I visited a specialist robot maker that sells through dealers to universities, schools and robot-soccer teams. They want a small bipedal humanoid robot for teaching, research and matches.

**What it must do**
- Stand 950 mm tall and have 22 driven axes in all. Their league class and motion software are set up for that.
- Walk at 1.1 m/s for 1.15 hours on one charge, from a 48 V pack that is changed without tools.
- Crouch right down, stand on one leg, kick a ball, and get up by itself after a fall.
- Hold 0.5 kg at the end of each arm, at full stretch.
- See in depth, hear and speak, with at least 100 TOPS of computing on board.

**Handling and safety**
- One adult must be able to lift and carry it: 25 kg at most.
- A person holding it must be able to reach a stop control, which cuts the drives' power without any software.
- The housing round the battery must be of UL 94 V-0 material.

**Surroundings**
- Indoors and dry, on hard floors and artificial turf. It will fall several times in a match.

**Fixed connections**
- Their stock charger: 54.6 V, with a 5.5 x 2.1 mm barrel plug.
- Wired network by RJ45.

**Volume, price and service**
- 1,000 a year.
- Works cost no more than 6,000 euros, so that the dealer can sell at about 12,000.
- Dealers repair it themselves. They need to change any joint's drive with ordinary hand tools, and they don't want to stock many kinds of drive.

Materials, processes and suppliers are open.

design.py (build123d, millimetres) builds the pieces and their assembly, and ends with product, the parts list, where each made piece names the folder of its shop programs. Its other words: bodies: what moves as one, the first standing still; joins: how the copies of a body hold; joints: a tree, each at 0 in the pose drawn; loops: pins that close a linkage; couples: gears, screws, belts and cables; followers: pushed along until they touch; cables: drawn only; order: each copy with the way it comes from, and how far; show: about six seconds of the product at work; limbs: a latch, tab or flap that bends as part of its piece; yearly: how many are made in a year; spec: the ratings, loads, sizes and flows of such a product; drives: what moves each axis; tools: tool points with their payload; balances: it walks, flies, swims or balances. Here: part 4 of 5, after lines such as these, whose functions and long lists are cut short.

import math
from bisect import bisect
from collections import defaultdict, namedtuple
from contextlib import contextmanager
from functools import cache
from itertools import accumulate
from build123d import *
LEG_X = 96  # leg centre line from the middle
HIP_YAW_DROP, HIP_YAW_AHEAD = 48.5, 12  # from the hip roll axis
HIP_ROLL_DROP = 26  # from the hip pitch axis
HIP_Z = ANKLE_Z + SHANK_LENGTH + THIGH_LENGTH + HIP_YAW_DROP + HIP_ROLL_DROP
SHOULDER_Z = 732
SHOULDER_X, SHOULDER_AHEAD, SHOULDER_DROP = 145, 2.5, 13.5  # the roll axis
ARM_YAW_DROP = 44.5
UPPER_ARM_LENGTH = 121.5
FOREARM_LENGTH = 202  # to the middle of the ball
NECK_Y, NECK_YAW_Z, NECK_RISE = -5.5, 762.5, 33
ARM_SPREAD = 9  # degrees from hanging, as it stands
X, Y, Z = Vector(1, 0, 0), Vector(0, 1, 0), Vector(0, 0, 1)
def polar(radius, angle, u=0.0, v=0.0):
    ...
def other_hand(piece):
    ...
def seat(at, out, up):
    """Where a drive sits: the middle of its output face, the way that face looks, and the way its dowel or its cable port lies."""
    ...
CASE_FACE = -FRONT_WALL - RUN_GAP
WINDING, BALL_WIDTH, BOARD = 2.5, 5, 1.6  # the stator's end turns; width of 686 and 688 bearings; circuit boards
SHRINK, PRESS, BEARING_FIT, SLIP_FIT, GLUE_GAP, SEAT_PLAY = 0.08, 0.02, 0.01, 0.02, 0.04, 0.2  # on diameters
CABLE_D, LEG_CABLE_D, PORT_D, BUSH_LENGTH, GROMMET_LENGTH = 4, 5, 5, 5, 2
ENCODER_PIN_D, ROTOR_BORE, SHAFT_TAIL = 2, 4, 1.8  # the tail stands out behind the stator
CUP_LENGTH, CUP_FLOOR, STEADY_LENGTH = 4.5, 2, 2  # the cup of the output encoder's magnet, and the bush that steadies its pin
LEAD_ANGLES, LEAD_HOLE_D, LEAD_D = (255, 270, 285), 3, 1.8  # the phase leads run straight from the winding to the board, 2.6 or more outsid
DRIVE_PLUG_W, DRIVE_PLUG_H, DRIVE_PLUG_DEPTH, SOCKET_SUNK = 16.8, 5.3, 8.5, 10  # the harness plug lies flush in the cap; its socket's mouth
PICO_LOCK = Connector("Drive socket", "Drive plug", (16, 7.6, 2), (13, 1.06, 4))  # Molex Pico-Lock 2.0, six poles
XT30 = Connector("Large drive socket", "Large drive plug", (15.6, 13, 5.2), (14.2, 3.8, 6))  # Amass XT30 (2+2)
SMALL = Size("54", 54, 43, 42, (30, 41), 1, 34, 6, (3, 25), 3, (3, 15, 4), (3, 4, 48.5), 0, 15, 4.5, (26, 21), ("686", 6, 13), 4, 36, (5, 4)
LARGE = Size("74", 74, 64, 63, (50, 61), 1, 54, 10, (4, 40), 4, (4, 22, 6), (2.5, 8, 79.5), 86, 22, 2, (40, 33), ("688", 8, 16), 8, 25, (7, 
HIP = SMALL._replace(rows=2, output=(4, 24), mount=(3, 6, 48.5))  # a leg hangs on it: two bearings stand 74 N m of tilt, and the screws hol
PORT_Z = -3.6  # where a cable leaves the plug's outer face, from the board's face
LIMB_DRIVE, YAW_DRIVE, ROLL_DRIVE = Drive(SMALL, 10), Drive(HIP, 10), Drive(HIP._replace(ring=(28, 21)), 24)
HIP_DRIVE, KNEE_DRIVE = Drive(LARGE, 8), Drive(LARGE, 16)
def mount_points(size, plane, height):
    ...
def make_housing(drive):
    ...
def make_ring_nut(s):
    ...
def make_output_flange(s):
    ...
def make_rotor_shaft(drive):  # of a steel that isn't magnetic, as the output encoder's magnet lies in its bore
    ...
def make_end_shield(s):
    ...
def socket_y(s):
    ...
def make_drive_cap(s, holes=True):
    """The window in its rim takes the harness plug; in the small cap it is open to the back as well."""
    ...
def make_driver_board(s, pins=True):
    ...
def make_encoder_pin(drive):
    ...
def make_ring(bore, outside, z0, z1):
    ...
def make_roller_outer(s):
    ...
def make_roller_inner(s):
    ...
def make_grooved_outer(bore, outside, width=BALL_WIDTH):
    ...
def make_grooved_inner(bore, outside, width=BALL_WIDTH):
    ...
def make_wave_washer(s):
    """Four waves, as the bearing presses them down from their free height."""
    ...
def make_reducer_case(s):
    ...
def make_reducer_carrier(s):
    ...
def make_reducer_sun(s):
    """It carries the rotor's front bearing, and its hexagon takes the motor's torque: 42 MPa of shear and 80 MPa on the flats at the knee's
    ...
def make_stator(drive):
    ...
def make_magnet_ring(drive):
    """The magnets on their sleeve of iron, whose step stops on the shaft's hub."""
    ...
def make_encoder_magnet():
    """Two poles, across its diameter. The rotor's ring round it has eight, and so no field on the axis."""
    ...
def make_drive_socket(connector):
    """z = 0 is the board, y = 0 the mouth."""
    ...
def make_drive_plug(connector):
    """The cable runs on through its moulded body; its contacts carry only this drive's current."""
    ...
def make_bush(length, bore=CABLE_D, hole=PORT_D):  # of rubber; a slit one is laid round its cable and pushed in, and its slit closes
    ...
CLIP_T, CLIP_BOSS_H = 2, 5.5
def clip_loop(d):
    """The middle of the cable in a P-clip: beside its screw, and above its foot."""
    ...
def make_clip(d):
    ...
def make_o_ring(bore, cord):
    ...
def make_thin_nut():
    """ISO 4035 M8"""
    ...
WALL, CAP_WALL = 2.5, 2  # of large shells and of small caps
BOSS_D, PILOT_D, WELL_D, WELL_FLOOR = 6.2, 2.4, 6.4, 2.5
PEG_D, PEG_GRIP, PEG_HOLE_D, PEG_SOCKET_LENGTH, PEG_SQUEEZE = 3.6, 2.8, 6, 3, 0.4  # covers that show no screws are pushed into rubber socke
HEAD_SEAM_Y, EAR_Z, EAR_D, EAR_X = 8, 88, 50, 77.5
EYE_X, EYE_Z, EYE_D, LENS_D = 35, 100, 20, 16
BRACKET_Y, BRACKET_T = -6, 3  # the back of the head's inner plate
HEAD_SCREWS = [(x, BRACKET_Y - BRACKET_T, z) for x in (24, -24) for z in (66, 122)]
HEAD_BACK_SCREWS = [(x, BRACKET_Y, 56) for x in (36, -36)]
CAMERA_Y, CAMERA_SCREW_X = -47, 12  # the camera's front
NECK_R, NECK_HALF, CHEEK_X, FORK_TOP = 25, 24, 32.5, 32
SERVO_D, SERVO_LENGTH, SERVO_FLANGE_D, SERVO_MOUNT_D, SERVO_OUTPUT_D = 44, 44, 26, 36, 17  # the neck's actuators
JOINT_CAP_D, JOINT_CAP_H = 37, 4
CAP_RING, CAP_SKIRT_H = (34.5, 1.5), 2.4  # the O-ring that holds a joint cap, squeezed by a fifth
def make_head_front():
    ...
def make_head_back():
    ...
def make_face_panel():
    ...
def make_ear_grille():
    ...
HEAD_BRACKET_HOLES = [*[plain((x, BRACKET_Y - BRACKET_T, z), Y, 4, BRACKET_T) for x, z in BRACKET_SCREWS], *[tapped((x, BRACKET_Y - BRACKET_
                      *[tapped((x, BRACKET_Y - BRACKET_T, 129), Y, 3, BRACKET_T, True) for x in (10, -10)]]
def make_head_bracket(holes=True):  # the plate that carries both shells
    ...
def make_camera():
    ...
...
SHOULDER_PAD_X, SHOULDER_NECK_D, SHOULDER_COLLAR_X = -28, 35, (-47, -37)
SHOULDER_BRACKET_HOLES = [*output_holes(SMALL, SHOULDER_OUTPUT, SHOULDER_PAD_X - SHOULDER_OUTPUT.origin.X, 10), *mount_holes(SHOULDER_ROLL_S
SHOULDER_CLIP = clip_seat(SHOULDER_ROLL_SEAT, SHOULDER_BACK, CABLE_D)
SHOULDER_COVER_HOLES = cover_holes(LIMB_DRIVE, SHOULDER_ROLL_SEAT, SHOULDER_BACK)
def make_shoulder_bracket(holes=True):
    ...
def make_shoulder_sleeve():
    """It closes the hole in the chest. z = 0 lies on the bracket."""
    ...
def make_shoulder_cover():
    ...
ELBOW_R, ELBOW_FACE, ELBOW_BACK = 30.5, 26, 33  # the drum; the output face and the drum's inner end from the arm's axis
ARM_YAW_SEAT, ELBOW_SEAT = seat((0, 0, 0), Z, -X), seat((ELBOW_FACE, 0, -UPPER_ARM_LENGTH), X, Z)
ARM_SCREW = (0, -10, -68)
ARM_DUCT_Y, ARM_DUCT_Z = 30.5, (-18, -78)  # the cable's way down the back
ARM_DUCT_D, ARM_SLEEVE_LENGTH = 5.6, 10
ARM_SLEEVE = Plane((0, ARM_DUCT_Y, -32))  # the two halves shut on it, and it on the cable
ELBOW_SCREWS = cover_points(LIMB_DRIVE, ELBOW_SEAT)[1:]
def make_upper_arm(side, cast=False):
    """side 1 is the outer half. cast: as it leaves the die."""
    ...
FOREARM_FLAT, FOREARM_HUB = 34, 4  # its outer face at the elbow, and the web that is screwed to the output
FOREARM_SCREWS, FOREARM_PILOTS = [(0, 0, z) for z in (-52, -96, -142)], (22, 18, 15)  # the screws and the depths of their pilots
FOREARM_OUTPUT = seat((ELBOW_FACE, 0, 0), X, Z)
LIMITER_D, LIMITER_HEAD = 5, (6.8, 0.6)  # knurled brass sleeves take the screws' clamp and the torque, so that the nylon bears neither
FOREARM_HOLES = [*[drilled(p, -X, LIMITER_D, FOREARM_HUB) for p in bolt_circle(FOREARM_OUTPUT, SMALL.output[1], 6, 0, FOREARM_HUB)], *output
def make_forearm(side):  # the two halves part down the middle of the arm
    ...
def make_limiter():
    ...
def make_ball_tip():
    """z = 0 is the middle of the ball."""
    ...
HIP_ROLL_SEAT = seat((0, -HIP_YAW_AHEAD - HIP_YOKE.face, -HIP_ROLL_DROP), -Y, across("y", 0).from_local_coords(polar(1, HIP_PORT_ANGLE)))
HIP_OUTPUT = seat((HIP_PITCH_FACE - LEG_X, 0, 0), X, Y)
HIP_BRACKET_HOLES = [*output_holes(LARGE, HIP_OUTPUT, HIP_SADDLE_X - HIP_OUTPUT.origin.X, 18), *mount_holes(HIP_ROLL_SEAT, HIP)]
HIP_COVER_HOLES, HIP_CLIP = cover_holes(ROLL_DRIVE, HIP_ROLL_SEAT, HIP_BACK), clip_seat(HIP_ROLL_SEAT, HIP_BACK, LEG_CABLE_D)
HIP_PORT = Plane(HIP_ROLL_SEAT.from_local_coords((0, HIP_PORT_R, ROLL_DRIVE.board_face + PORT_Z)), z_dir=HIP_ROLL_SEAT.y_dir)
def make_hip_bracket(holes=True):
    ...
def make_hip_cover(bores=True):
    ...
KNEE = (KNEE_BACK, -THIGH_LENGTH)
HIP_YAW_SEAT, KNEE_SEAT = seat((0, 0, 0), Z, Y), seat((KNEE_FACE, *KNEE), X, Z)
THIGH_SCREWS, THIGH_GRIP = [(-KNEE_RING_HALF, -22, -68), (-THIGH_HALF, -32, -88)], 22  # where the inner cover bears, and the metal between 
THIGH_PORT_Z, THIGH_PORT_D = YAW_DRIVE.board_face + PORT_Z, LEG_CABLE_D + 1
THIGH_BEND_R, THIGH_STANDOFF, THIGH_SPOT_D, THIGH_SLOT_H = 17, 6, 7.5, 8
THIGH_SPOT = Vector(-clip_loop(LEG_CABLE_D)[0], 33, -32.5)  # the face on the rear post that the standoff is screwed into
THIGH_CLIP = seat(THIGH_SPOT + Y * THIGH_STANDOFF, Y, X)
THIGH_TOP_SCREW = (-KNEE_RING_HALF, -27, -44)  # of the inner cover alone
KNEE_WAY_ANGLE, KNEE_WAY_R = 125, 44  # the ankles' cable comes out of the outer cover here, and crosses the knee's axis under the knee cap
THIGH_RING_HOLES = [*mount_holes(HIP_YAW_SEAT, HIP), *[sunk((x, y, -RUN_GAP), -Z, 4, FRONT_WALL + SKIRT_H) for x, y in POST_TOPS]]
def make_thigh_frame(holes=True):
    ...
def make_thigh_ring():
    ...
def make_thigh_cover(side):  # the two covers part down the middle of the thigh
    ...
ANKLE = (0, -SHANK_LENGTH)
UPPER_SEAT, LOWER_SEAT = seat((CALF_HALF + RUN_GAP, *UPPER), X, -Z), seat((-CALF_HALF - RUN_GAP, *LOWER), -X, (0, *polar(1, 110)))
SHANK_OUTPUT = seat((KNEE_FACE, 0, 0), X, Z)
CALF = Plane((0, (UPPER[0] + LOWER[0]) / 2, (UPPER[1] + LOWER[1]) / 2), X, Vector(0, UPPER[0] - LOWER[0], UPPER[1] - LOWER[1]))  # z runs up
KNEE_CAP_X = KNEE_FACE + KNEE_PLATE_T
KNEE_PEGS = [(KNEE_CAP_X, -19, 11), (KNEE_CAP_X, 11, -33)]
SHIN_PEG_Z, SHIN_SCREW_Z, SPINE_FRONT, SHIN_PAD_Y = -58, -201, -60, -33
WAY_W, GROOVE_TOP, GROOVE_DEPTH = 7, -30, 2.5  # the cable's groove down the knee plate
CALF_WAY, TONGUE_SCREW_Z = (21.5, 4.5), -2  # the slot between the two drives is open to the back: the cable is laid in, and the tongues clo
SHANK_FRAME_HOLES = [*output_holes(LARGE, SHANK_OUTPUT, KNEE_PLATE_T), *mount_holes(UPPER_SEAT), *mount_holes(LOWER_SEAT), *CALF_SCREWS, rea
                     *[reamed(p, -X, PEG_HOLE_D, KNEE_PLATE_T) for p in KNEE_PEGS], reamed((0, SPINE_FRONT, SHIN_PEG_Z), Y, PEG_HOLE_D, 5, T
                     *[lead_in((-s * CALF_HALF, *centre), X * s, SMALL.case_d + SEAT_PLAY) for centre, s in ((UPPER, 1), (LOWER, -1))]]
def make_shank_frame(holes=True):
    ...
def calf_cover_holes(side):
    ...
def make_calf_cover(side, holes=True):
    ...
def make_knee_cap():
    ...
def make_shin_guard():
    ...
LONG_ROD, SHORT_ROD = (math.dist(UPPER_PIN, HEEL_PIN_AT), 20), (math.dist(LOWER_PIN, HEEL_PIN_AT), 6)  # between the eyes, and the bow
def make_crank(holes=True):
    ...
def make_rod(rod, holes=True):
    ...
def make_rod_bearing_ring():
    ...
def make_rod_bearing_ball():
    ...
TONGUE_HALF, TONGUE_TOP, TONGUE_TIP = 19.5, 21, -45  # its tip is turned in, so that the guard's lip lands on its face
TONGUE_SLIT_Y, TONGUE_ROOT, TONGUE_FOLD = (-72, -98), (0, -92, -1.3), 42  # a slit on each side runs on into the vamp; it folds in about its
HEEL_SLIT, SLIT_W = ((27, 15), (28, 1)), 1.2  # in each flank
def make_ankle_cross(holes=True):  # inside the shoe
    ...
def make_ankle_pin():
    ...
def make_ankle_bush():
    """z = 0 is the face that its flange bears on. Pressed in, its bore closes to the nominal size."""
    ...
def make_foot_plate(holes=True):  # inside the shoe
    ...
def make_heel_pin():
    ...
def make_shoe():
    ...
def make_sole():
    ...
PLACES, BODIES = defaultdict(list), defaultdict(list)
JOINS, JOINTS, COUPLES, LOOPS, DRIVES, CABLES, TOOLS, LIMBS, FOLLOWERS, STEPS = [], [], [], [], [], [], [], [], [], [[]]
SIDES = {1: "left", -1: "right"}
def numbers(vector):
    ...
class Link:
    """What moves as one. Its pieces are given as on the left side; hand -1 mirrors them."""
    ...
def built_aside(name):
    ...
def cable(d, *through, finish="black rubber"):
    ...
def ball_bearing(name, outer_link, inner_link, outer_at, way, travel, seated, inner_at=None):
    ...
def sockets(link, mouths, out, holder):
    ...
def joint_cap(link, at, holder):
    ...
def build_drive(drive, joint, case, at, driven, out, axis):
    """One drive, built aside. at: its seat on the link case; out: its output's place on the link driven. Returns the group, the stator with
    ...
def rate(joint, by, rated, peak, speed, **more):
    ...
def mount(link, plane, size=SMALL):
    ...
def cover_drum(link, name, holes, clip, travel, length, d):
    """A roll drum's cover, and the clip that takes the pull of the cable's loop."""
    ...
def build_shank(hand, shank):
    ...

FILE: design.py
def fold_tongue(tongue, shoe, guard):
    """Clear in a stride. Past 19 degrees of ankle pitch the guard's round lip folds it in with 1 N, clear of flanks, frame and foot plate, and it springs back."""
    box = [[-TONGUE_HALF - SLIT_W / 2, TONGUE_ROOT[1], -10], [TONGUE_HALF + SLIT_W / 2, TONGUE_TIP + 5, TONGUE_TOP + 5]]
    LIMBS.append({"name": tongue.name, "of": shoe, "box": box, "at": numbers(tongue.point(TONGUE_ROOT)), "axis": [-1, 0, 0], "range": [0, TONGUE_FOLD]})
    FOLLOWERS.append({"joint": tongue.name, "between": [tongue.name, guard], "toward": -1})


def build_yoke(yoke, name, link):
    copy = link.fit(name, Z, 70)
    link.screws("ISO10642", yoke.size.output[0], 4 + 4 * yoke.size.output[0], yoke_holes(yoke)[8:14], Z)
    return copy


def hang_yoke(yoke, cap, link, limb, copy):
    link.step(limb, -Y, 150)
    link.screws("ISO10642", yoke.size.output[0], 4 * yoke.size.output[0], yoke_holes(yoke)[:6], -Y)
    link.fit(cap, -Y, 40, press=sockets(link, yoke_pegs(yoke), -Y, copy))


def hip_link(hand):
    return Link(f"{SIDES[hand]} hip", Pos(LEG_X, 0, HIP_Z), hand)


def build_hip_pitch(hand):
    """The plug goes in through the waist window, before the torso stands on it."""
    pelvis, pitch = Link("trunk", Pos(0, 0, HIP_Z), hand), f"{SIDES[hand]} hip pitch"
    drive, by, plug_in = build_drive(HIP_DRIVE, pitch, pelvis, HIP_PITCH_SEATS[0], hip_link(hand), HIP_OUTPUT, X)
    pelvis.step(drive, X, 60)
    pelvis.screws("ISO10642", 2.5, 10, mount_points(LARGE, HIP_PITCH_SEATS[0], CASE_FACE), X)
    plug_in()
    rate(pitch, by, 10, 30, 400)


def build_leg(hand):
    side = SIDES[hand]
    pelvis, hip = Link("trunk", Pos(0, 0, HIP_Z), hand), hip_link(hand)
    yoke = Link(f"{side} hip yoke", hip.frame * Pos(0, -HIP_YAW_AHEAD, -HIP_ROLL_DROP), hand)
    thigh = Link(f"{side} thigh", yoke.frame * Pos(0, 0, -HIP_YAW_DROP), hand)
    shank = Link(f"{side} shank", thigh.frame * Pos(0, *KNEE), hand)
    pitch, roll, yaw, knee = (f"{side} {name}" for name in ("hip pitch", "hip roll", "hip yaw", "knee"))
    raised = {f"{side} shoulder roll": 150}
    pelvis.hinge(pitch, hip, (LEG_X, 0, 0), X, (-171, 120), after={roll: 70, **raised})  # past -117 the thigh clears the trunk only when it is spread; at 120 the hip cover passes 2 under the base plate
    hip.hinge(roll, yoke, (0, 0, -HIP_ROLL_DROP), -Y, (-22, 89), after={f"{SIDES[-hand]} hip pitch": -60, **raised})
    yoke.hinge(yaw, thigh, (0, 0, -HIP_YAW_DROP), Z, (-59, 59))
    thigh.hinge(knee, shank, (0, *KNEE), X, (0, 127))
    roll_out, yaw_out = yoke_seats(HIP_YOKE)

    hip.fit("Hip bracket", X, 20)
    hip.screws("ISO4762", 4, 12, HIP_BRACKET_HOLES[:6], X)
    drive, by, plug_roll = build_drive(ROLL_DRIVE, roll, hip, HIP_ROLL_SEAT, yoke, roll_out, -Y)
    hip.step(drive, Y, 85)
    mount(hip, HIP_ROLL_SEAT, HIP)
    rate(roll, by, 20.7, 30, 680)

    with built_aside(f"{side} leg") as leg:
        thigh.fit("Thigh frame")
        drive, by, plug_knee = build_drive(KNEE_DRIVE, knee, thigh, KNEE_SEAT, shank, SHANK_OUTPUT, X)
        thigh.step(drive, X, 70)
        thigh.screws("ISO10642", 2.5, 10, mount_points(LARGE, KNEE_SEAT, CASE_FACE), X)
        rate(knee, by, 20, 60, 715)
        with built_aside(f"{side} thigh top") as top:
            drive, by, plug_yaw = build_drive(YAW_DRIVE, yaw, thigh, HIP_YAW_SEAT, yoke, yaw_out, Z)
            thigh.step(drive)
            thigh.fit("Thigh ring", Z, 15)
            mount(thigh, HIP_YAW_SEAT, HIP)
            plug_yaw()
        STEPS[-1].insert(-1, STEPS[-1][-1]["steps"].pop(0))
        thigh.step(top, Z, 60)
        thigh.screws("ISO10642", 4, 16, THIGH_RING_HOLES[6:], Z)
        plug_knee()
        rate(yaw, by, 7, 20, 1030)
        thigh.fit(f"Standoff M3x{THIGH_STANDOFF}", Y, 12, Plane(THIGH_SPOT, z_dir=Y))
        thigh.fit("Outer thigh cover", X, 50)
        thigh.fit("Inner thigh cover", -X, 50)
        thigh.screws("TAPPING", 2.9, 32, [Vector(p) - X * WELL_FLOOR for p in THIGH_SCREWS], -X)
        thigh.screws("ISO7380", 3, 8, [Vector(THIGH_TOP_SCREW) - X * WELL_FLOOR], -X)
        thigh.fit(f"Cable clip {LEG_CABLE_D}", Y, 10, THIGH_CLIP)
        thigh.screws("ISO7380", 3, 6, [THIGH_CLIP.origin + Y * CLIP_T], Y)
        lower, frame, shoe, plugs, fit_rods = build_shank(hand, shank)
        shank.step(lower, X, 90)
        shank.screws("ISO10642", 4, 12, SHANK_FRAME_HOLES[:6], X)
        for plug_in in plugs:
            plug_in()
        for s, name in ((1, "Outer calf cover"), (-1, "Inner calf cover")):
            shank.fit(name, X * s, 45)
            for hole in calf_cover_holes(s):
                shank.screws("ISO7380", 3, 6, [hole], -hole.along)
        fit_rods()  # the long rod passes in front of the outer cover's tab
        shank.fit("Knee cap", X, 15, press=sockets(shank, KNEE_PEGS, X, frame))
        guard = shank.fit("Shin guard", -Y, 50, press=sockets(shank, [(0, SPINE_FRONT, SHIN_PEG_Z)], -Y, frame))
        fold_tongue(Link(f"{side} tongue", shank.frame * Pos(0, *ANKLE), hand), shoe, guard)
        shank.screws("ISO7380", 3, 8, [(0, SHIN_PAD_Y - WELL_FLOOR, SHIN_SCREW_Z)], -Y)
        upright = build_yoke(HIP_YOKE, "Hip yoke", yoke)
    hang_yoke(HIP_YOKE, "Hip cap", yoke, leg, upright)
    plug_roll()
    hip.fit("Cable sleeve", HIP_PORT.z_dir, CLAMP_T + 2, HIP_PORT, press=cover_drum(hip, "Hip cover", HIP_COVER_HOLES, HIP_CLIP, 80, 10, LEG_CABLE_D))
    clamp = pelvis.fit("Cable clamp", X, 25, seat((PELVIS_HALF, 0, CLAMP_Z), X, Z))
    pelvis.screws("ISO4762", 4, 14, [(PELVIS_HALF + CLAMP_T, y, CLAMP_Z) for y in CLAMP_SCREW_Y], X)
    pelvis.fit("Cable sleeve", X, CLAMP_T + 2, Plane((PELVIS_HALF + CLAMP_T, LEG_CABLE_Y, CLAMP_Z), z_dir=X), press=clamp)
    return pelvis, hip, thigh, shank

def build_arm(hand, by, side_plate):
    side = SIDES[hand]
    chest, shoulder = Link("trunk", hand=hand), shoulder_link(hand)
    yoke = Link(f"{side} shoulder yoke", shoulder.frame * Rot(0, -ARM_SPREAD, 0), hand)
    arm = Link(f"{side} upper arm", yoke.frame * Pos(0, 0, -ARM_YAW_DROP), hand)
    forearm = Link(f"{side} forearm", arm.frame * Pos(0, 0, -UPPER_ARM_LENGTH), hand)
    pitch, roll, yaw, elbow = (f"{side} {name}" for name in ("shoulder pitch", "shoulder roll", "shoulder yaw", "elbow"))
    chest.hinge(pitch, shoulder, SHOULDER_SEAT.origin, X, (-190, 70))
    shoulder.hinge(roll, yoke, (0, 0, 0), -Y, (-10 - ARM_SPREAD, 180 - ARM_SPREAD), after={pitch: -90})  # it crosses in ahead of the chest
    yoke.hinge(yaw, arm, (0, 0, -ARM_YAW_DROP), Z, (-130, 130))
    arm.hinge(elbow, forearm, (0, 0, -UPPER_ARM_LENGTH), -X, (0, 130))
    roll_out, yaw_out = yoke_seats(SHOULDER_YOKE)

    rate(pitch, by, 5, 14, 1030)
    with built_aside(f"{side} shoulder") as group:
        bracket = shoulder.fit("Shoulder bracket")
        shoulder.fit("Shoulder sleeve", -X, 35, seat((SHOULDER_COLLAR_X[1], SHOULDER_AHEAD, SHOULDER_DROP), X, Y), glue=bracket)
    shoulder.step(group, X, 40)
    shoulder.screws("ISO4762", 3, 35, SHOULDER_BRACKET_HOLES[:6], X)
    drive, by, plug_roll = build_drive(LIMB_DRIVE, roll, shoulder, SHOULDER_ROLL_SEAT, yoke, roll_out, -Y)
    shoulder.step(drive, Y, 70)
    mount(shoulder, SHOULDER_ROLL_SEAT)
    rate(roll, by, 5, 14, 1030)
    with built_aside(f"{side} arm") as limb:
        shell = arm.fit("Outer upper arm")
        drive, by, plug_elbow = build_drive(LIMB_DRIVE, elbow, arm, ELBOW_SEAT, forearm, FOREARM_OUTPUT, -X)
        arm.step(drive, -X, 40)
        mount(arm, ELBOW_SEAT)
        rate(elbow, by, 5, 14, 1030)
        plug_elbow()
        drive, by, plug_yaw = build_drive(LIMB_DRIVE, yaw, arm, ARM_YAW_SEAT, yoke, yaw_out, Z)
        arm.step(drive, -X, 40)
        plug_yaw()
        rate(yaw, by, 5, 14, 1030)
        arm.fit("Inner upper arm", -X, 40, clamp=arm.fit("Arm cable sleeve", -X, 40, ARM_SLEEVE, clamp=shell))
        mount(arm, ARM_YAW_SEAT)
        arm.screws("ISO7380", 3, 10, [Vector(ARM_SCREW) - X * WELL_FLOOR], -X)
        arm.screws("ISO7380", 3, 8, [p - X * WELL_FLOOR for p in ELBOW_SCREWS], -X)
        with built_aside(f"{side} forearm") as half:
            outer = forearm.fit("Outer forearm")
            for hole in FOREARM_HOLES[:6]:
                forearm.fit("Compression limiter", X, 12, Plane(hole.at, z_dir=X), press=outer)
        forearm.step(half, X, 45)
        forearm.screws("ISO7380", 3, 10, [hole.at + X * LIMITER_HEAD[1] for hole in FOREARM_HOLES[:6]], X)
        joint_cap(forearm, Plane((ELBOW_FACE + FOREARM_HUB, 0, 0), z_dir=X), outer)
        inner = forearm.fit("Inner forearm", -X, 45)
        forearm.screws("TAPPING", 2.9, 13, [Vector(p) - X * WELL_FLOOR for p in FOREARM_SCREWS], -X)
        ball = forearm.fit("Ball tip", -Z, 45, Plane.XY.offset(-FOREARM_LENGTH), glue=[outer, inner])
        upright = build_yoke(SHOULDER_YOKE, "Shoulder yoke", yoke)
    hang_yoke(SHOULDER_YOKE, "Shoulder cap", yoke, limb, upright)
    plug_roll()
    cover_drum(shoulder, "Shoulder cover", SHOULDER_COVER_HOLES, SHOULDER_CLIP, 60, 8, CABLE_D)
    chest.fit("Cable bush", X, BUSH_LENGTH + 2, Plane((FRAME_X - 0.5, *ARM_CABLE_WAY), z_dir=X), press=side_plate)
    TOOLS.append({"on": ball, "at": numbers(forearm.point((0, 0, -FOREARM_LENGTH))), "payload_kg": 0.5})
    return chest, shoulder, arm


def shoulder_link(hand):
    return Link(f"{SIDES[hand]} shoulder", Pos(SHOULDER_X, -SHOULDER_AHEAD, SHOULDER_Z - SHOULDER_DROP), hand)


def neck_actuator(joint, case, at, driven, out, way):
    parts = [case.put("Neck actuator case", at), driven.put("Neck actuator output", out)]
    case.step(parts, way, 55)
    case.screws("ISO10642", 2.5, 8, servo_mount_holes(at), at.z_dir)
    rate(joint, parts, 2, 6, 450)


def stand_board(parts, board, at, standoff=BOARD_STANDOFF):
    trunk.step([trunk.put(f"Standoff M3x{standoff}", Plane(p, z_dir=at.z_dir)) for p in board_points(board, at, -standoff)], at.z_dir, 12)
    copies = [trunk.put(part, place) for part, place in parts.items()]
    trunk.step(copies, at.z_dir, 20)
    trunk.screws("ISO7380", 3, 6, board_points(board, at, BOARD), at.z_dir)
    return copies[0]


def computer_socket(name):
    return COMPUTER_SEAT.shift_origin(COMPUTER_SEAT.from_local_coords((COMPUTER_SOCKETS[name], -COMPUTER[1] / 2, 0)))


def build_torso():
    """The frame with its drives and boards. Returns the motor of each shoulder, and its side plate."""
    shoulders = {}
    trunk.fit("Waist post", Z, 30)
    with built_aside("base") as floor:
        trunk.fit("Base plate")
        trunk.fit("Back rail", Z, 15)
        trunk.screws("ISO10642", 3, 10, BASE_HOLES[8:10], -Z)
    trunk.step(floor, Z, 30)
    trunk.screws("ISO4762", 5, 30, BASE_HOLES[4:8], Z)
    trunk.fit("Inertial sensor", Z, 20)
    trunk.screws("ISO4762", 3, 12, [(x, y, TORSO_FOOT_Z + 8) for x, y in IMU_SCREWS], Z)
    trunk.fit("Speaker", Z, 20)
    trunk.screws("ISO7380", 3, 6, [(x, y, TORSO_FOOT_Z + 2) for x, y in SPEAKER_SCREWS], Z)
    for x, y in INLET_FANS:
        trunk.fit("Inlet fan", Z, 20, Plane((x, y, TORSO_FOOT_Z)))
    trunk.screws("ISO4762", 3, 14, [(x, y, TORSO_FOOT_Z + FAN_T) for x, y in FAN_SCREWS], Z)
    with built_aside("torso frame") as frame:
        trunk.fit("Bulkhead")
        trunk.fit("Battery plug", -Y, 25)
        trunk.screws("ISO7380", 3, 8, [(x, BULKHEAD_Y - 3, PLUG_Z) for x in (21, -21)], -Y)
        stand_board({"Power board": POWER_SEAT}, POWER_BOARD, POWER_SEAT)
        on_sink = COMPUTER_SEAT.shift_origin(COMPUTER_SEAT.origin + Z * sum(SINK_Y) / 2).offset(SINK_TOP)
        computer = stand_board({"Computer": COMPUTER_SEAT, "Heat sink": COMPUTER_SEAT, "Fan": on_sink}, COMPUTER, COMPUTER_SEAT, COMPUTER_STANDOFF)
        for name in COMPUTER_SOCKETS:
            trunk.fit("Computer plug", -Z, 12, computer_socket(name), press=computer)
        stand_board({"Interface board": INTERFACE_SEAT}, INTERFACE_BOARD, INTERFACE_SEAT)
        with built_aside("neck base") as base:
            trunk.fit("Neck bridge")
            neck_actuator("neck yaw", trunk, NECK_SEAT, neck, NECK_YAW_SEAT, -Z)
        for hand in SIDES:
            chest = Link("trunk", hand=hand)
            drive, by, plug_in = build_drive(LIMB_DRIVE, f"{SIDES[hand]} shoulder pitch", chest, SHOULDER_SEAT, shoulder_link(hand), SHOULDER_OUTPUT, X)
            if hand > 0:
                shoulders[hand] = by, chest.fit("Side plate", X, 30)
            else:
                with built_aside("right side") as flank:
                    shoulders[hand] = by, chest.fit("Side plate")
                    trunk.fit("Braking resistor", X, 20)
                    trunk.screws("ISO4762", 3, 8, BRAKE_SCREWS, X)
                chest.step(flank, X, 40)
            chest.screws("ISO10642", 3, 12, SIDE_PLATE_HOLES[4:7], X)
            STEPS[-1].append({"put": [drive], "path": [numbers(chest.way((-11, 0, 0))), numbers(chest.way((0, -80, 0)))]})
            mount(chest, SHOULDER_SEAT)
            plug_in()
            chest.fit("Handle anchor", Y, 20)
            chest.screws("ISO10642", 4, 16, ANCHOR_HOLES[:2], Y)
            for z, length in SIDE_SCREWS:
                chest.fit(f"Standoff M3x{length}", X, 12, Plane((FRAME_X, SIDE_SCREW_Y, z), z_dir=X))
        trunk.step(base, Z, 60)
        for hand in SIDES:
            Link("trunk", hand=hand).screws("ISO10642", 4, 16, SIDE_PLATE_HOLES[7:10], X)
    trunk.step(frame, Z, 30)
    trunk.screws("ISO10642", 4, 12, BASE_HOLES[:4], -Z)
    return shoulders


def close_torso():
    with built_aside("back") as back:
        shell = trunk.fit("Back shell")
        trunk.fit("Keypad", -Y, 20)
        trunk.fit("Button board", -Y, 15, BUTTON_SEAT)
        trunk.screws("TAPPING", 2.9, 9.5, board_points(BUTTON_BOARD, BUTTON_SEAT), -Y)
        trunk.fit("Network socket", -Y, 25)
        trunk.screws("ISO10642", 3, 8, LAN_SCREWS, Y)
        trunk.fit("Charging socket", Y, 20, seat((JACK_X, PORT_PANEL_Y, SOCKET_Z), Y, Z))
        trunk.fit("Socket nut", -Y, 15, seat((JACK_X, PORT_PANEL_Y - WALL, SOCKET_Z), -Y, X))
    trunk.step(back, Y, 70)
    trunk.screws("ISO10642", 3, 8, [(x, BAY_FLOOR_Y + WALL, z) for x, z in BAY_SCREWS], Y)
    trunk.screws("ISO7380", 3, 8, [Vector(p) + Y * WELL_FLOOR for p in BACK_SCREWS], Y)
    trunk.screws("ISO10642", 2.5, 8, FOOT_SCREWS, Y)
    trunk.fit("Handle", Y, 15)
    for hand in SIDES:
        chest = Link("trunk", hand=hand)
        chest.fit("Anchor cap", Y, 10, seat(ANCHOR_TIP, Y, Z))
        chest.screws("ISO10642", 4, 12, [Vector(ANCHOR_TIP) + Y * ANCHOR_CAP_T], Y)
    trunk.fit("Battery", Y, 70, snap=shell)
    with built_aside("chest") as front:
        shell = trunk.fit("Chest shell")
        trunk.fit("Collar", -Y, 100, glue=shell)
        trunk.fit("Indicator lamp", Y, 110, glue=trunk.fit("Indicator lens", Y, 110, glue=shell))
    trunk.step(front, -Y, 130)
    for s in SIDES:
        trunk.screws("ISO10642", 3, 6, [(s * side_screw_x(length), SIDE_SCREW_Y, z) for z, length in SIDE_SCREWS], X * s)


def build_head():
    trunk.hinge("neck yaw", neck, NECK_SEAT.origin, Z, (-58, 58))
    neck.hinge("neck pitch", head, (0, 0, 0), X, (-20, 49))
    block = neck.fit("Neck block", Z, 30)
    neck.screws("ISO4762", 3, 12, NECK_BLOCK_HOLES[:4], Z)
    neck_actuator("neck pitch", neck, NECK_PITCH_SEAT, head, NECK_PITCH_SEAT, -X)
    neck.fit("Cable grommet", Y, 8, Plane(NECK_PORT - Y * 1.5, z_dir=Y), press=block)
    idler_x = NECK_PITCH_SEAT.origin.X - SERVO_LENGTH
    fork = head.put("Neck fork")
    head.step(fork, path=[[4, 0, 0], [0, 0, 60]])
    head.screws("ISO10642", 3, 10, NECK_FORK_HOLES[:4], X)
    with built_aside("neck cheek") as side:  # all pressing is done on the bench: an anvil in the cheek's recess backs the dowel, and the ram bears on the inner ring until it stops on the dowel's tip
        plate = head.fit("Neck cheek")
        dowel = head.fit("Dowel 5x14", X, 16, Plane((idler_x + IDLER[2] + 0.5 - 14, 0, 0), z_dir=X), press=plate)
        ring = ball_bearing("Bearing 695", neck, head, Plane((idler_x - IDLER_ROOM, 0, 0), z_dir=X), X, 15, None)  # the outer ring slides into the actuator without compound, and comes out with the cheek
        JOINS.append([ring, dowel, "press"])
    head.step(side, path=[[-11, 0, 0], [0, 0, 60]])
    head.screws("ISO4762", 3, 10, NECK_CHEEK_HOLES[:2], -X)
    for s, holder in ((1, fork), (-1, plate)):
        joint_cap(head, Plane((s * (CHEEK_X - JOINT_CAP_H), 0, 0), z_dir=X * s), holder)
    head.fit("Head bracket", -Y, 30)
    head.screws("ISO7380", 4, 10, HEAD_BRACKET_HOLES[:2], -Y)
    head.fit("Microphone array", Y, 40)
    head.screws("ISO7380", 3, 5, [(x, BRACKET_Y + 2, 129) for x in (10, -10)], Y)
    with built_aside("face") as face:
        front = head.fit("Head front")
        head.fit("Stereo camera", Y, 80)
        head.screws("TAPPING", 2.9, 19, [(x, CAMERA_Y + 10, EYE_Z) for x in (CAMERA_SCREW_X, -CAMERA_SCREW_X)], Y)
    head.step(face, -Y, 60)
    head.screws("ISO7380", 3, 6, [Vector(p) - Y * WELL_FLOOR for p in HEAD_SCREWS], -Y)
    head.fit("Face panel", -Y, 20, glue=front)  # on adhesive tape, which lets go when warmed
    head.fit("Head back", Y, 60)
    head.screws("ISO7380", 3, 6, [Vector(p) + Y * WELL_FLOOR for p in HEAD_BACK_SCREWS], Y)
    for s in SIDES:
        head.fit("Ear grille", X * s, 15, seat((s * EAR_X, HEAD_SEAM_Y, EAR_Z), X * s, Z), glue=front)


BUTTON_SEAT = seat((0, BUTTON_BOARD_Y - BOARD, BUTTON_Z), Y, Z)
trunk = Link("trunk")
neck, head = (Link(name, Pos(0, NECK_Y, NECK_YAW_Z + NECK_RISE)) for name in ("neck", "head"))
hips = Link("trunk", Pos(0, 0, HIP_Z))
pelvis_block = hips.fit("Pelvis")
hips.fit("Pelvis cover", -Y, 45, press=sockets(hips, PELVIS_PEGS, -Y, pelvis_block))
for hand in SIDES:
    build_hip_pitch(hand)
shoulders = build_torso()
build_head()
legs = [build_leg(hand) for hand in SIDES]
arms = [build_arm(hand, *shoulders[hand]) for hand in SIDES]
close_torso()


# ---------------------------------------------------------------- cables
# Rails: 48 V from the pack, 25 A and 40 A for 2 s, through two leads of 3.3 mm2 and the 25 A fuse on the power board. The controller keeps the sum of the drives' currents within this.
#   48 V for the drives, behind a precharge and a switch that the stop key's latch opens by wire; a chopper burns braking energy from 57.5 V. Each cable has a slow fuse that its cores and its plug bear:
#   leg 20 A (silicone cores of 1.5 mm2 as far as the hip yaw drive and 1 mm2 beyond, XT30U for 20 A), hip pitch 5 A (Micro-Fit), upper body 15 A (1.5 mm2, Mega-Fit), and on the interface board arm 6.3 A, shoulder pitch 4 A, neck 2 A (Micro-Fit).
#   At rated torque and full speed a leg takes 18 A, walking 2 A. Each driver board has a slow fuse of its own behind its socket:
#   large drives 15 A behind an XT30 (2+2) for 15 A and 30 A peak, and the knee's peak is 20 A with its losses; small drives 10 A behind two Pico-Lock contacts of 5.5 A, and their peak is 9 A.
#   The chopper feeds the braking resistor on the frame through a slow 8 A fuse and the resistor's own thermal fuse: 2.2 ohms take 1.5 kW, which is what two knees return at most.
#   48 V, 2 A for the interface board, whose converter the power key starts and the controller holds on; 12 V, 3 A for the computer, its radio, its fan and the two inlet fans;
#   5 V and 3.3 V, made from 48 V on the interface board and on each driver board; USB 5 V from the computer, with a port each for the camera, the microphones and the interface board, whose bridge passes commands and speech to its controller.
# A separate charger of 54.6 V, 3 A feeds the pack through the charging socket, a 4 A fuse and a diode; the pack's own board ends the charge and guards its cells.
# Each joint's motor and its two encoders sit on the driver board under its cap. No joint has a brake; each leg drive's board shorts its motor's windings when the supply is cut. Each limb has one ready-made harness (48 V, return, CAN pair) with a keyed plug for each drive:
#   power board - hip pitch; power board - hip roll - hip yaw - knee, and hip yaw - lower ankle drive - upper ankle drive;
#   interface board - shoulder pitch; interface board - shoulder roll - shoulder yaw - elbow; interface board - neck yaw; interface board - neck pitch.
# Each free loop is gripped at both ends, and is longer than its joints' furthest pose asks with bends of three diameters: hip pitch 154 for at most 147, hip roll and yaw 122 for at most 117, shoulder roll and yaw 152 for 139.
# The loop of hip roll and yaw lies above the calf's sweep, 7 or more clear of it with the knee fully bent.
# The inertial sensor, the loudspeaker, the indicator lamp and the button board (power, stand, walk, stop) have cables of 2.5 mm with two to seven cores to the interface board.
PLUG_HEIGHT = 9  # above a board's underside
POWER_PLUGS = {"battery": (53, 7), "left leg": (8, -5), "right leg": (-8, -5), "left bus": (8, -12), "right bus": (-8, -12), "left hip": (26, -6), "right hip": (-26, -6), "upper body": (44, -11), "control": (57, -10),
               "computer": (-43, -4), "charger": (-56, 12), "brake": (-48, 14.6), "left fan": (26, -23), "right fan": (-8, -23)}
INTERFACE_PLUGS = {"left shoulder": (-24, 13), "right shoulder": (24, 13), "left arm": (-38, 13), "right arm": (38, 13), "neck yaw": (-8, 13), "neck pitch": (8, 13), "supply": (-35, -10), "control": (-17, -13),
                   "computer": (-5, -13), "sensor": (9.6, -13), "speaker": (22, -13), "buttons": (36, -13), "lamp": (49, 0)}
BUTTON_PLUG = (0, -3)


def plug(at, place):
    return trunk.via(at.from_local_coords((*place, PLUG_HEIGHT)), at.z_dir)


def into(point):
    return [*point[:2], [-v + 0.0 for v in point[2]]]


def outlet(link, drive, plane, way=(0, 1, 0), x=0.0):
    """Where a cable leaves a drive's plug, and its way there in the drive's coordinates: by the plug's outer face, or by its back."""
    outer = socket_y(drive.size) + DRIVE_PLUG_DEPTH
    point = (x, outer, drive.board_face + PORT_Z) if way[1] > 0 else (x, outer - DRIVE_PLUG_DEPTH / 2, drive.board_face - BOARD - DRIVE_PLUG_H)
    return link.via(plane.from_local_coords(point), plane.from_local_coords(way) - plane.origin)


def through_clip(link, clip, d):
    return [link.via(clip.from_local_coords((end, *clip_loop(d))), clip.x_dir) for end in (-3.5, 3.5)]


def through_sleeve(link, mouth, length):
    """Inward, from its outer end."""
    return [link.via(mouth.offset(-depth).origin, -mouth.z_dir) for depth in (0, length)]


def wire_leg(pelvis, hip, thigh, shank):
    side, start = SIDES[pelvis.hand], Link("trunk", hand=pelvis.hand).via
    cable(CABLE_D, plug(POWER_SEAT, POWER_PLUGS[f"{side} hip"]), start((20, -20, 568), (-0.7, -0.5, -0.9)), start((9, -10, 543), (0, 1, -1)), into(outlet(pelvis, HIP_DRIVE, HIP_PITCH_SEATS[0])))
    cable(LEG_CABLE_D, plug(POWER_SEAT, POWER_PLUGS[f"{side} leg"]), start((7, -18, 571), (-0.1, -0.8, -1)), start((6, -21, 558), (-0.1, 0.2, -0.9)), start((3, -5, 542), (-0.1, 0.9, -0.5)), start((7, 18, 523), (1, 0.8, -0.7)), pelvis.via((19, LEG_CABLE_Y, CLAMP_Z), X),
          pelvis.via((PELVIS_HALF + CLAMP_T, LEG_CABLE_Y, CLAMP_Z), X), hip.via((-2, 18, 62), (1, 0.6, 0.3)), hip.via((10, 40, 61), (0, 1, -0.3)), hip.via((0, 57, 49), (-1, 0.4, -0.9)), hip.via((-18, 51, 31), (-0.5, -1, -0.9)),
          *through_sleeve(hip, HIP_PORT, CLAMP_T), into(outlet(hip, ROLL_DRIVE, HIP_ROLL_SEAT)))
    bend = socket_y(HIP) + DRIVE_PLUG_DEPTH, THIGH_PORT_Z + THIGH_BEND_R
    cable(LEG_CABLE_D, outlet(hip, ROLL_DRIVE, HIP_ROLL_SEAT, (0, -0.2, -1)), hip.via((-6.3, 52.9, -12.4), (0.5, 0.9, -1)), *through_clip(hip, HIP_CLIP, LEG_CABLE_D),
          thigh.via((18, 68, 31), (1, 0, -0.3)), thigh.via((35, 60, 22), (0.9, -1, -1)), thigh.via((36, 44, 7), (-0.7, -0.9, -1)), thigh.via((16, 39, -6), (-1, 0.2, -0.4)),
          *[into(p) for p in through_clip(thigh, THIGH_CLIP, LEG_CABLE_D)[::-1]], *[thigh.via((0, *polar(THIGH_BEND_R, a, *bend)), (0, *polar(1, a - 90))) for a in (-30, -60)], into(outlet(thigh, YAW_DRIVE, HIP_YAW_SEAT)))
    cable(CABLE_D, outlet(thigh, YAW_DRIVE, HIP_YAW_SEAT, (-0.4, -0.6, -0.7), -3.5), thigh.via((-19, 11, -67), (-0.9, -0.1, -0.3)), into(outlet(thigh, KNEE_DRIVE, KNEE_SEAT, (0, 0.8, 0.6))))
    way = lambda r, x: (x, *polar(r, KNEE_WAY_ANGLE, *KNEE))
    inward, knee_x = Vector(way(0, 0)) - Vector(way(1, 0)), KNEE_CAP_X + CABLE_D / 2 + 0.2
    groove_x = knee_x - GROOVE_DEPTH
    cable(CABLE_D, outlet(thigh, YAW_DRIVE, HIP_YAW_SEAT, (0.4, -0.6, -0.7), 3.5), thigh.via((13, -1, -69), (0.7, -1, 0.2)), thigh.via((27, -11, -74), (1, -0.2, -0.9)), thigh.via(way(34, knee_x), inward), thigh.via(way(14, knee_x), inward),
          shank.via((knee_x, 0, -22), -Z), shank.via((groove_x, 0, -42), -Z), shank.via((groove_x, 0, -58), -Z), shank.via((32, -3, -87), (0, -0.1, -1)), into(outlet(shank, LIMB_DRIVE, LOWER_SEAT, x=4)))
    cable(CABLE_D, outlet(shank, LIMB_DRIVE, LOWER_SEAT, x=-4), shank.via((31, 8, -96), (-0.2, 1, 1)), shank.via((26, 20, -92), (-0.6, 1, -0.3)), *[shank.via(CALF.from_local_coords((x, *CALF_WAY)), -X) for x in (10, -8)],
          shank.via((-28, 29, -111), (-0.5, -0.4, -1)), shank.via((-32, 16, -121), (0, -1, 0.1)), into(outlet(shank, LIMB_DRIVE, UPPER_SEAT)))


def wire_arm(chest, shoulder, arm):
    side, y = SIDES[chest.hand], SHOULDER_AHEAD + SHOULDER_WAY_R
    cable(CABLE_D, plug(INTERFACE_SEAT, INTERFACE_PLUGS[f"{side} shoulder"]), chest.via((26, 50, 710), (0.2, 0.1, 1)), into(outlet(chest, LIMB_DRIVE, SHOULDER_SEAT)))
    cable(CABLE_D, plug(INTERFACE_SEAT, INTERFACE_PLUGS[f"{side} arm"]), chest.via((53, 50, 690), (1, 0.2, -0.1)), chest.via((FRAME_X - FRAME_T, *ARM_CABLE_WAY), X), chest.via((FRAME_X, *ARM_CABLE_WAY), X), chest.via((89, 43, 691), (0.7, -1, 0.3)),
          chest.via((83, -4, 680), (0, -1, -0.2)), chest.via((84, -33, 712), (0, -0.1, 1)), chest.via((85, -17, 757), (-0.1, 1, 0.6)), chest.via((80, 16, 747), (0.2, 0.5, -1)), shoulder.via((SHOULDER_COLLAR_X[0], y, SHOULDER_DROP), X),
          shoulder.via((SHOULDER_COLLAR_X[1], y, SHOULDER_DROP), X), into(outlet(shoulder, LIMB_DRIVE, SHOULDER_ROLL_SEAT)))
    cable(CABLE_D, outlet(shoulder, LIMB_DRIVE, SHOULDER_ROLL_SEAT, (0, -0.4, -1)), *through_clip(shoulder, SHOULDER_CLIP, CABLE_D), shoulder.via((41, 45, -4), (1, 0.6, -0.4)), shoulder.via((46, 70, -31), (-1, 0.6, -1)), shoulder.via((14, 62, -41), (-0.7, -1, 0)),
          arm.via((0, ARM_DUCT_Y + 5, ARM_DUCT_Z[0] + 3), (0, -0.3, -1)), *through_sleeve(arm, ARM_SLEEVE, ARM_SLEEVE_LENGTH), arm.via((0, ARM_DUCT_Y, -54), -Z), arm.via((-4, 16, -70), (-0.7, -1, -0.1)), into(outlet(arm, LIMB_DRIVE, ARM_YAW_SEAT, (0.3, -0.3, -0.9), 3.5)))
    cable(CABLE_D, outlet(arm, LIMB_DRIVE, ARM_YAW_SEAT, (0, 0, -1), -3.5), arm.via((-17, -1, -74), (0.1, 0.1, -1)), into(outlet(arm, LIMB_DRIVE, ELBOW_SEAT)))

def wire_trunk():
    at, face, power = trunk.via, lambda name: plug(INTERFACE_SEAT, INTERFACE_PLUGS[name]), lambda name: plug(POWER_SEAT, POWER_PLUGS[name])
    computer = lambda name: at(computer_socket(name).from_local_coords((0, -COMPUTER_PLUG_LENGTH, 8.25)), -Z)
    pole = lambda s: into(plug(POWER_SEAT, polar(3.6, s * 90, *POWER_PLUGS["battery"])))
    cable(3.5, at((14, BULKHEAD_Y - 3, PLUG_Z), (0.7, -0.7, 0)), at((37, -5, 619), (1, -0.5, 0.8)), at((49, -25, 623), (0.4, -1, -0.6)), at((53, -32, 605), (0.1, 0.3, -1)), pole(1))
    cable(3.5, at((4, BULKHEAD_Y - 3, PLUG_Z), (0.7, -0.7, 0)), at((42, -5, 624), (1, -0.3, 0.1)), at((57, -21, 624), (0.3, -1, -0.2)), at((57, -40, 603), (-0.2, 0.1, -1)), pole(-1))
    cable(LEG_CABLE_D, power("upper body"), at((50, -24, 576), (0.7, -1, 0.7)), at((64, -32, 608), (0.1, 0.2, 1)), at((61, -15, 661), (-0.2, 0.2, 1)), at((59, -1, 696), (0.2, 1, 1)), at((64, 33, 703), (-0.1, 1, -0.6)), at((42, 46, 675), (-1, -0.8, -0.9)), into(face("supply")))
    cable(2.5, power("computer"), at((-41, -13, 582), (0.6, -0.7, 1)), into(computer("supply")))
    cable(2, power("control"), at((63, -16, 581), (0.5, -0.2, 1)), at((67, -4, 660), Z), at((66, 6, 702), (0, 1, 1)), at((68, 36, 702), (0.1, 0.9, -1)), at((36, 52, 660), (-1, -0.2, 0)), into(face("control")))
    cable(2.5, power("charger"), at((-57, -18, 604), (-0.1, -0.2, 1)), at((-60, -5, 628), (-0.1, 0.2, 1)), at((-61, -3, 660), (0, 0.1, 1)), at((-62, 6, 701), (0, 1, 1)), at((-50, 40, 712), (0.9, 1, 0)), at((-12, 55, 711), (1, -0.1, 0)), at((10, 46, 721), (0.5, 0.1, 0.9)), at((JACK_X, PORT_PANEL_Y - 13, SOCKET_Z), Y))
    for s in (1, -1):
        lead = at((FRAME_T - FRAME_X + BRAKE_H / 2 + 3 * s, BRAKE_AT[0], BRAKE_AT[1] - BRAKE_LENGTH / 2), Z)
        cable(2.2, plug(POWER_SEAT, polar(2.5, s * 90, *POWER_PLUGS["brake"])), at((-54 + 2 * s, -21 + 2 * s, 605 + 2 * s), (-0.7, -0.3, 1)), lead, finish="white plastic")
    for name, (x, y) in zip(("right fan", "left fan"), INLET_FANS):
        for s, finish in ((-1, "red plastic"), (1, "black plastic")):
            cable(1, plug(POWER_SEAT, (POWER_PLUGS[name][0] + s, POWER_PLUGS[name][1] + 0.5)), at((x + s + 6, -20, 556), -Y), at((x + s, y + INLET_FAN / 2, TORSO_FOOT_Z + FAN_T - 2), -Y), finish=finish)
    cable(2, computer("interface"), at((3, -22, 588), (0.7, -1, 0)), at((26, -30, 604), (1, 0.1, 0.9)), at((54, -12, 660), (0, 0.1, 1)), at((54, 3, 700), (0, 0.8, 1)), at((54, 28, 705), (0, 1, -0.6)), at((22, 54, 668), (-1, -0.1, -0.1)), into(face("computer")))
    cable(2.5, computer("network"), at((-22, -22, 586), (-0.6, -1, -0.2)), at((-36, -32, 604), (-0.5, 0.1, 1)), at((-52, -14, 660), (-0.1, 0.2, 1)), at((-55, 4, 698), (0.1, 1, 1)), at((-46, 29, 705), (0.9, 1, 0)), at((-20, 37, 718), (0.6, 0.1, 1)), at((LAN_X, PORT_PANEL_Y - LAN_DEPTH, SOCKET_Z), Y))
    low = lambda s, x, y: [at((s * x, y, 640), Z), at((s * x, 6, 703), (0, 0.7, 0.7)), at((s * x, 30, 702), (0, 0.7, -0.7))]
    cable(2.5, at((IMU_AT[0] + 6, IMU_AT[1] - 13, TORSO_FOOT_Z + 4), -Y), at((60, -46, 567), (0.3, -0.1, 1)), at((68, -39, 604), (0.1, 0.5, 1)), *low(1, 69, -12), at((20, 58, 672), (-1, -0.1, 0)), into(face("sensor")))
    cable(2.5, at((SPEAKER_AT[0], SPEAKER_AT[1] - 6, TORSO_FOOT_Z + 14), Z), at((-66, -14, 596), (-0.2, 0.4, 1)), *low(-1, 66, -3), at((-38, 50, 668), (1, -0.2, -0.2)), into(face("speaker")))
    cable(2.5, at((0, INDICATOR_Y + 3, INDICATOR_Z), Y), at((-7, -33, 732), (-0.8, 0.4, -1)), at((-42, -22, 703), (-0.7, 1, -0.3)), at((-48, 9, 702), (-0.1, 1, 0)), at((-55, 33, 704), (-0.3, 0.9, 0.3)), at((-58, 59, 691), (0.3, 0, -1)), into(face("lamp")))
    cable(2.5, at(BUTTON_SEAT.from_local_coords((*BUTTON_PLUG, -5)), -Y), at((0, 39, 740), (0, -0.1, -1)), at((-5, 47, 718), (-0.6, 0.4, -1)), at((-33, 48, 680), (-0.3, -0.3, -1)), into(face("buttons")))
    cable(CABLE_D, face("neck yaw"), at((7, 44, 701), (-0.1, 0.5, 1)), at((5, 40, 721), (0, -0.9, 0.8)), at((5, NECK_Y + SERVO_D / 2, 724), -Y))
    cable(CABLE_D, face("neck pitch"), at((-12, 45, 700), (-0.7, 0.7, 1)), at((-24, 44, 720), (0.2, -0.6, 1)), at((-7, 28.5, 748), Z), at((-1, 31, 761), (0.6, 0.5, 0.6)), at((1, 40, 772), (-0.2, 0.5, 0.9)), at((-6, 42, 784), (-0.7, -0.3, 0.6)), at((-16, 33, 787.5), (-0.5, -0.9, 0)), neck.via(NECK_PORT + Y * 1, -Y), neck.via(NECK_PORT - Y * 4.5, -Y))
    up = lambda x, far: [at((far, -38, 640), Z), at((far - 4, -36, 688), (-0.5, 0.2, 0.8)), at((x, -8, 708), Y), at((x, 12, 709), Y), at((x - 4, 28.5, 726), (-0.3, 0.1, 1)), at((x - 10, 28.5, 756), Z), head.via((x, 30, 4), Z), head.via((x * 0.8, 18, 36), (0, -0.2, 1))]
    cable(3, computer("camera"), at((36, -24, 583), (0.3, -1, -0.2)), at((42, -43, 599), (0.1, -0.2, 1)), *up(18, 44), head.via((16, 36, 68), (0, 0.5, 1)), head.via((12, 34, 100), (-0.3, -0.8, 1)), head.via((2, 6, 107), (-0.2, -1, -0.1)), head.via((0, CAMERA_Y + 10, EYE_Z), -Y))
    cable(2, computer("microphones"), at((20, -25, 585), (0.6, -1, 0)), at((32, -40, 600), (0.4, -0.2, 1)), *up(13, 39), head.via((-6, 44, 70), (-0.1, 0.4, 1)), head.via((-8, 44, 108), (0.1, -0.4, 1)), head.via((-1, 24, 122), (0.1, -1, 0.3)), head.via((0, 10, 140), Z))


for leg in legs:
    wire_leg(*leg)
for arm in arms:
    wire_arm(*arm)
wire_trunk()


def copies(piece, shape):
    return [place * shape for place in PLACES[piece]]


if __name__ == "__main__":
    assembly = Compound(children=[
        *copies("Pelvis", make_pelvis()),  # Pelvis
        *copies("Peg socket", make_ring(PEG_D - PEG_SQUEEZE, PEG_HOLE_D + 0.2, -PEG_SOCKET_LENGTH, 0)),  # Peg socket
        *copies("Pelvis cover", make_pelvis_cover()),  # Pelvis cover
        *copies("Waist post", make_waist_post()),  # Waist post
        *copies("Base plate", make_base_plate()),  # Base plate
        *copies("Back rail", make_back_rail()),  # Back rail
        *copies("Inertial sensor", make_imu()),  # Inertial sensor
        *copies("Speaker", make_speaker()),  # Speaker
        *copies("Inlet fan", make_fan(INLET_FAN)),  # Inlet fan
        *copies("Bulkhead", make_bulkhead()),  # Bulkhead
        *copies("Battery plug", make_battery_plug()),  # Battery plug
        *copies("Power board", make_board(POWER_BOARD, POWER_PLUGS["upper body"])),  # Power board
        *copies("Computer", make_computer()),  # Computer
        *copies("Heat sink", make_heat_sink()),  # Heat sink
        *copies("Fan", make_fan(SINK_FAN)),  # Fan
        *copies("Computer plug", make_computer_plug()),  # Computer plug
        *copies("Interface board", make_board(INTERFACE_BOARD, INTERFACE_PLUGS["supply"])),  # Interface board
        *copies("Neck bridge", make_neck_bridge()),  # Neck bridge
        *copies("Neck actuator case", make_servo_case()),  # Neck actuator case
        *copies("Neck actuator output", make_servo_output()),  # Neck actuator output
        *copies("Housing 4310", make_housing(LIMB_DRIVE)),  # Housing 4310
        *copies("Roller bearing 54 outer ring", make_roller_outer(SMALL)),  # Roller bearing 54 outer ring
        *copies("Roller bearing 54 inner ring", make_roller_inner(SMALL)),  # Roller bearing 54 inner ring
        *copies("Reducer case 54", make_reducer_case(SMALL)),  # Reducer case 54
        *copies("Reducer carrier 54", make_reducer_carrier(SMALL)),  # Reducer carrier 54
        *copies("Reducer sun 54", make_reducer_sun(SMALL)),  # Reducer sun 54
        *copies("Ring nut 54", make_ring_nut(SMALL)),  # Ring nut 54
        *copies("Output flange 54", make_output_flange(SMALL)),  # Output flange 54
        *copies("Encoder pin 4310", make_encoder_pin(LIMB_DRIVE)),  # Encoder pin 4310
        *copies("Stator 4310", make_stator(LIMB_DRIVE)),  # Stator 4310
        *copies("Bearing 686 outer ring", make_grooved_outer(*SMALL.ball[1:])),  # Bearing 686 outer ring
        *copies("Bearing 686 inner ring", make_grooved_inner(*SMALL.ball[1:])),  # Bearing 686 inner ring
        *copies("Rotor shaft 4310", make_rotor_shaft(LIMB_DRIVE)),  # Rotor shaft 4310
        *copies("Magnet ring 4310", make_magnet_ring(LIMB_DRIVE)),  # Magnet ring 4310
        *copies("Steady bush", make_ring(ENCODER_PIN_D + 0.05, ROTOR_BORE, 0, STEADY_LENGTH)),  # Steady bush
        *copies("End shield 54", make_end_shield(SMALL)),  # End shield 54
        *copies("Lead grommet", make_bush(GROMMET_LENGTH, LEAD_D, LEAD_HOLE_D)),  # Lead grommet
        *copies("Cable grommet", make_bush(GROMMET_LENGTH)),  # Cable grommet
        *copies("Wave washer 54", make_wave_washer(SMALL)),  # Wave washer 54
        *copies("Rotor encoder magnet 54", make_ring(SMALL.ball[1] + GLUE_GAP, SMALL.ball[1] + 4, 0, 1.5)),  # Rotor encoder magnet 54
        *copies("Output encoder magnet", make_encoder_magnet()),  # Output encoder magnet
        *copies("Driver board 54", make_driver_board(SMALL)),  # Driver board 54
        *copies("Drive socket", make_drive_socket(PICO_LOCK)),  # Drive socket
        *copies("Drive cap 54", make_drive_cap(SMALL)),  # Drive cap 54
        *copies("Drive plug", make_drive_plug(PICO_LOCK)),  # Drive plug
        *copies("Cable bush", make_bush(BUSH_LENGTH)),  # Cable bush
        *copies("Side plate left", make_side_plate()),  # Side plate left
        *copies("Side plate right", other_hand(make_side_plate())),  # Side plate right
        *copies("Braking resistor", make_braking_resistor()),  # Braking resistor
        *copies("Handle anchor left", make_anchor()),  # Handle anchor left
        *copies("Handle anchor right", other_hand(make_anchor())),  # Handle anchor right
        *copies("Neck block", make_neck_block()),  # Neck block
        *copies("Bearing 695 outer ring", make_grooved_outer(*IDLER)),  # Bearing 695 outer ring
        *copies("Bearing 695 inner ring", make_grooved_inner(*IDLER)),  # Bearing 695 inner ring
        *copies("Neck fork", make_neck_fork()),  # Neck fork
        *copies("Neck cheek", make_neck_cheek()),  # Neck cheek
        *copies("Joint cap", make_joint_cap()),  # Joint cap
        *copies("Cap ring", make_o_ring(*CAP_RING)),  # Cap ring
        *copies("Head bracket", make_head_bracket()),  # Head bracket
        *copies("Microphone array", make_microphone_array()),  # Microphone array
        *copies("Head front", make_head_front()),  # Head front
        *copies("Stereo camera", make_camera()),  # Stereo camera
        *copies("Face panel", make_face_panel()),  # Face panel
        *copies("Head back", make_head_back()),  # Head back
        *copies("Ear grille", make_ear_grille()),  # Ear grille
        *copies("Back shell", make_back_shell()),  # Back shell
        *copies("Keypad", make_keypad()),  # Keypad
        *copies("Button board", make_board(BUTTON_BOARD)),  # Button board
        *copies("Network socket", make_lan_socket()),  # Network socket
        *copies("Charging socket", make_charging_socket()),  # Charging socket
        *copies("Socket nut", make_thin_nut()),  # Socket nut
        *copies("Handle", make_handle()),  # Handle
        *copies("Anchor cap", make_anchor_cap()),  # Anchor cap
        *copies("Battery", make_battery()),  # Battery
        *copies("Chest shell", make_chest_shell()),  # Chest shell
        *copies("Collar", make_collar()),  # Collar
        *copies("Indicator lens", make_indicator_lens()),  # Indicator lens
        *copies("Indicator lamp", make_indicator_lamp()),  # Indicator lamp
        *copies("Housing 6408", make_housing(HIP_DRIVE)),  # Housing 6408
        *copies("Roller bearing 74 outer ring", make_roller_outer(LARGE)),  # Roller bearing 74 outer ring
        *copies("Roller bearing 74 inner ring", make_roller_inner(LARGE)),  # Roller bearing 74 inner ring
        *copies("Reducer case 74", make_reducer_case(LARGE)),  # Reducer case 74
        *copies("Reducer carrier 74", make_reducer_carrier(LARGE)),  # Reducer carrier 74
        *copies("Reducer sun 74", make_reducer_sun(LARGE)),  # Reducer sun 74
        *copies("Ring nut 74", make_ring_nut(LARGE)),  # Ring nut 74
        *copies("Output flange 74", make_output_flange(LARGE)),  # Output flange 74
        *copies("Encoder pin 6408", make_encoder_pin(HIP_DRIVE)),  # Encoder pin 6408
        *copies("Stator 6408", make_stator(HIP_DRIVE)),  # Stator 6408
        *copies("Bearing 688 outer ring", make_grooved_outer(*LARGE.ball[1:])),  # Bearing 688 outer ring
        *copies("Bearing 688 inner ring", make_grooved_inner(*LARGE.ball[1:])),  # Bearing 688 inner ring
        *copies("Rotor shaft 6408", make_rotor_shaft(HIP_DRIVE)),  # Rotor shaft 6408
        *copies("Magnet ring 6408", make_magnet_ring(HIP_DRIVE)),  # Magnet ring 6408
        *copies("End shield 74", make_end_shield(LARGE)),  # End shield 74
        *copies("Wave washer 74", make_wave_washer(LARGE)),  # Wave washer 74
        *copies("Rotor encoder magnet 74", make_ring(LARGE.ball[1] + GLUE_GAP, LARGE.ball[1] + 4, 0, 1.5)),  # Rotor encoder magnet 74
        *copies("Driver board 74", make_driver_board(LARGE)),  # Driver board 74
        *copies("Large drive socket", make_drive_socket(XT30)),  # Large drive socket
        *copies("Large drive plug", make_drive_plug(XT30)),  # Large drive plug
        *copies("Drive cap 74", make_drive_cap(LARGE)),  # Drive cap 74
        *copies("Cable clamp", make_cable_clamp()),  # Cable clamp
        *copies("Cable sleeve", make_bush(CLAMP_T, LEG_CABLE_D, CLAMP_SEAT_D)),  # Cable sleeve
        *copies("Arm cable sleeve", make_bush(ARM_SLEEVE_LENGTH, CABLE_D, ARM_DUCT_D)),  # Arm cable sleeve
        *copies("Cable clip 4", make_clip(CABLE_D)),  # Cable clip 4
        *copies("Cable clip 5", make_clip(LEG_CABLE_D)),  # Cable clip 5
        *copies("Hip bracket left", make_hip_bracket()),  # Hip bracket left
        *copies("Hip housing 4324", make_housing(ROLL_DRIVE)),  # Hip housing 4324
        *copies("Hip housing 4310", make_housing(YAW_DRIVE)),  # Hip housing 4310
        *copies("Hip output flange 54", make_output_flange(HIP)),  # Hip output flange 54
        *copies("Encoder pin 4324", make_encoder_pin(ROLL_DRIVE)),  # Encoder pin 4324
        *copies("Stator 4324", make_stator(ROLL_DRIVE)),  # Stator 4324
        *copies("Rotor shaft 4324", make_rotor_shaft(ROLL_DRIVE)),  # Rotor shaft 4324
        *copies("Magnet ring 4324", make_magnet_ring(ROLL_DRIVE)),  # Magnet ring 4324
        *copies("Hip cover left", make_hip_cover()),  # Hip cover left
        *copies("Thigh frame left", make_thigh_frame()),  # Thigh frame left
        *copies("Housing 6416", make_housing(KNEE_DRIVE)),  # Housing 6416
        *copies("Encoder pin 6416", make_encoder_pin(KNEE_DRIVE)),  # Encoder pin 6416
        *copies("Stator 6416", make_stator(KNEE_DRIVE)),  # Stator 6416
        *copies("Rotor shaft 6416", make_rotor_shaft(KNEE_DRIVE)),  # Rotor shaft 6416
        *copies("Magnet ring 6416", make_magnet_ring(KNEE_DRIVE)),  # Magnet ring 6416
        *copies("Thigh ring", make_thigh_ring()),  # Thigh ring
        *copies("Outer thigh cover left", make_thigh_cover(1)),  # Outer thigh cover left
        *copies("Inner thigh cover left", make_thigh_cover(-1)),  # Inner thigh cover left
        *copies("Shank frame left", make_shank_frame()),  # Shank frame left
        *copies("Ankle bush", make_ankle_bush()),  # Ankle bush
        *copies("Shoe", make_shoe()),  # Shoe
        *copies("Foot plate", make_foot_plate()),  # Foot plate
        *copies("Ankle cross", make_ankle_cross()),  # Ankle cross
        *copies("Ankle pin", make_ankle_pin()),  # Ankle pin
        *copies("Sole", make_sole()),  # Sole
        *copies("Heel pin", make_heel_pin()),  # Heel pin
        *copies("Crank", make_crank()),  # Crank
        *copies("Long rod", make_rod(LONG_ROD)),  # Long rod
        *copies("Rod bearing outer ring", make_rod_bearing_ring()),  # Rod bearing outer ring
        *copies("Rod bearing inner ring", make_rod_bearing_ball()),  # Rod bearing inner ring
        *copies("Short rod", make_rod(SHORT_ROD)),  # Short rod
        *copies("Outer calf cover left", make_calf_cover(1)),  # Outer calf cover left
        *copies("Inner calf cover left", make_calf_cover(-1)),  # Inner calf cover left
        *copies("Knee cap left", make_knee_cap()),  # Knee cap left
        *copies("Shin guard", make_shin_guard()),  # Shin guard
        *copies("Hip yoke", make_yoke(HIP_YOKE)),  # Hip yoke
        *copies("Hip cap", make_yoke_cap(HIP_YOKE)),  # Hip cap
        *copies("Hip bracket right", other_hand(make_hip_bracket())),  # Hip bracket right
        *copies("Hip cover right", other_hand(make_hip_cover())),  # Hip cover right
        *copies("Thigh frame right", other_hand(make_thigh_frame())),  # Thigh frame right
        *copies("Outer thigh cover right", other_hand(make_thigh_cover(1))),  # Outer thigh cover right
        *copies("Inner thigh cover right", other_hand(make_thigh_cover(-1))),  # Inner thigh cover right
        *copies("Shank frame right", other_hand(make_shank_frame())),  # Shank frame right
        *copies("Outer calf cover right", other_hand(make_calf_cover(1))),  # Outer calf cover right
        *copies("Inner calf cover right", other_hand(make_calf_cover(-1))),  # Inner calf cover right
        *copies("Knee cap right", other_hand(make_knee_cap())),  # Knee cap right
        *copies("Shoulder bracket left", make_shoulder_bracket()),  # Shoulder bracket left
        *copies("Shoulder sleeve", make_shoulder_sleeve()),  # Shoulder sleeve
        *copies("Shoulder cover left", make_shoulder_cover()),  # Shoulder cover left
        *copies("Outer upper arm left", make_upper_arm(1)),  # Outer upper arm left
        *copies("Inner upper arm left", make_upper_arm(-1)),  # Inner upper arm left
        *copies("Outer forearm left", make_forearm(1)),  # Outer forearm left
        *copies("Inner forearm left", make_forearm(-1)),  # Inner forearm left
        *copies("Ball tip", make_ball_tip()),  # Ball tip
        *copies("Compression limiter", make_limiter()),  # Compression limiter
        *copies("Shoulder yoke", make_yoke(SHOULDER_YOKE)),  # Shoulder yoke
        *copies("Shoulder cap", make_yoke_cap(SHOULDER_YOKE)),  # Shoulder cap
        *copies("Shoulder bracket right", other_hand(make_shoulder_bracket())),  # Shoulder bracket right
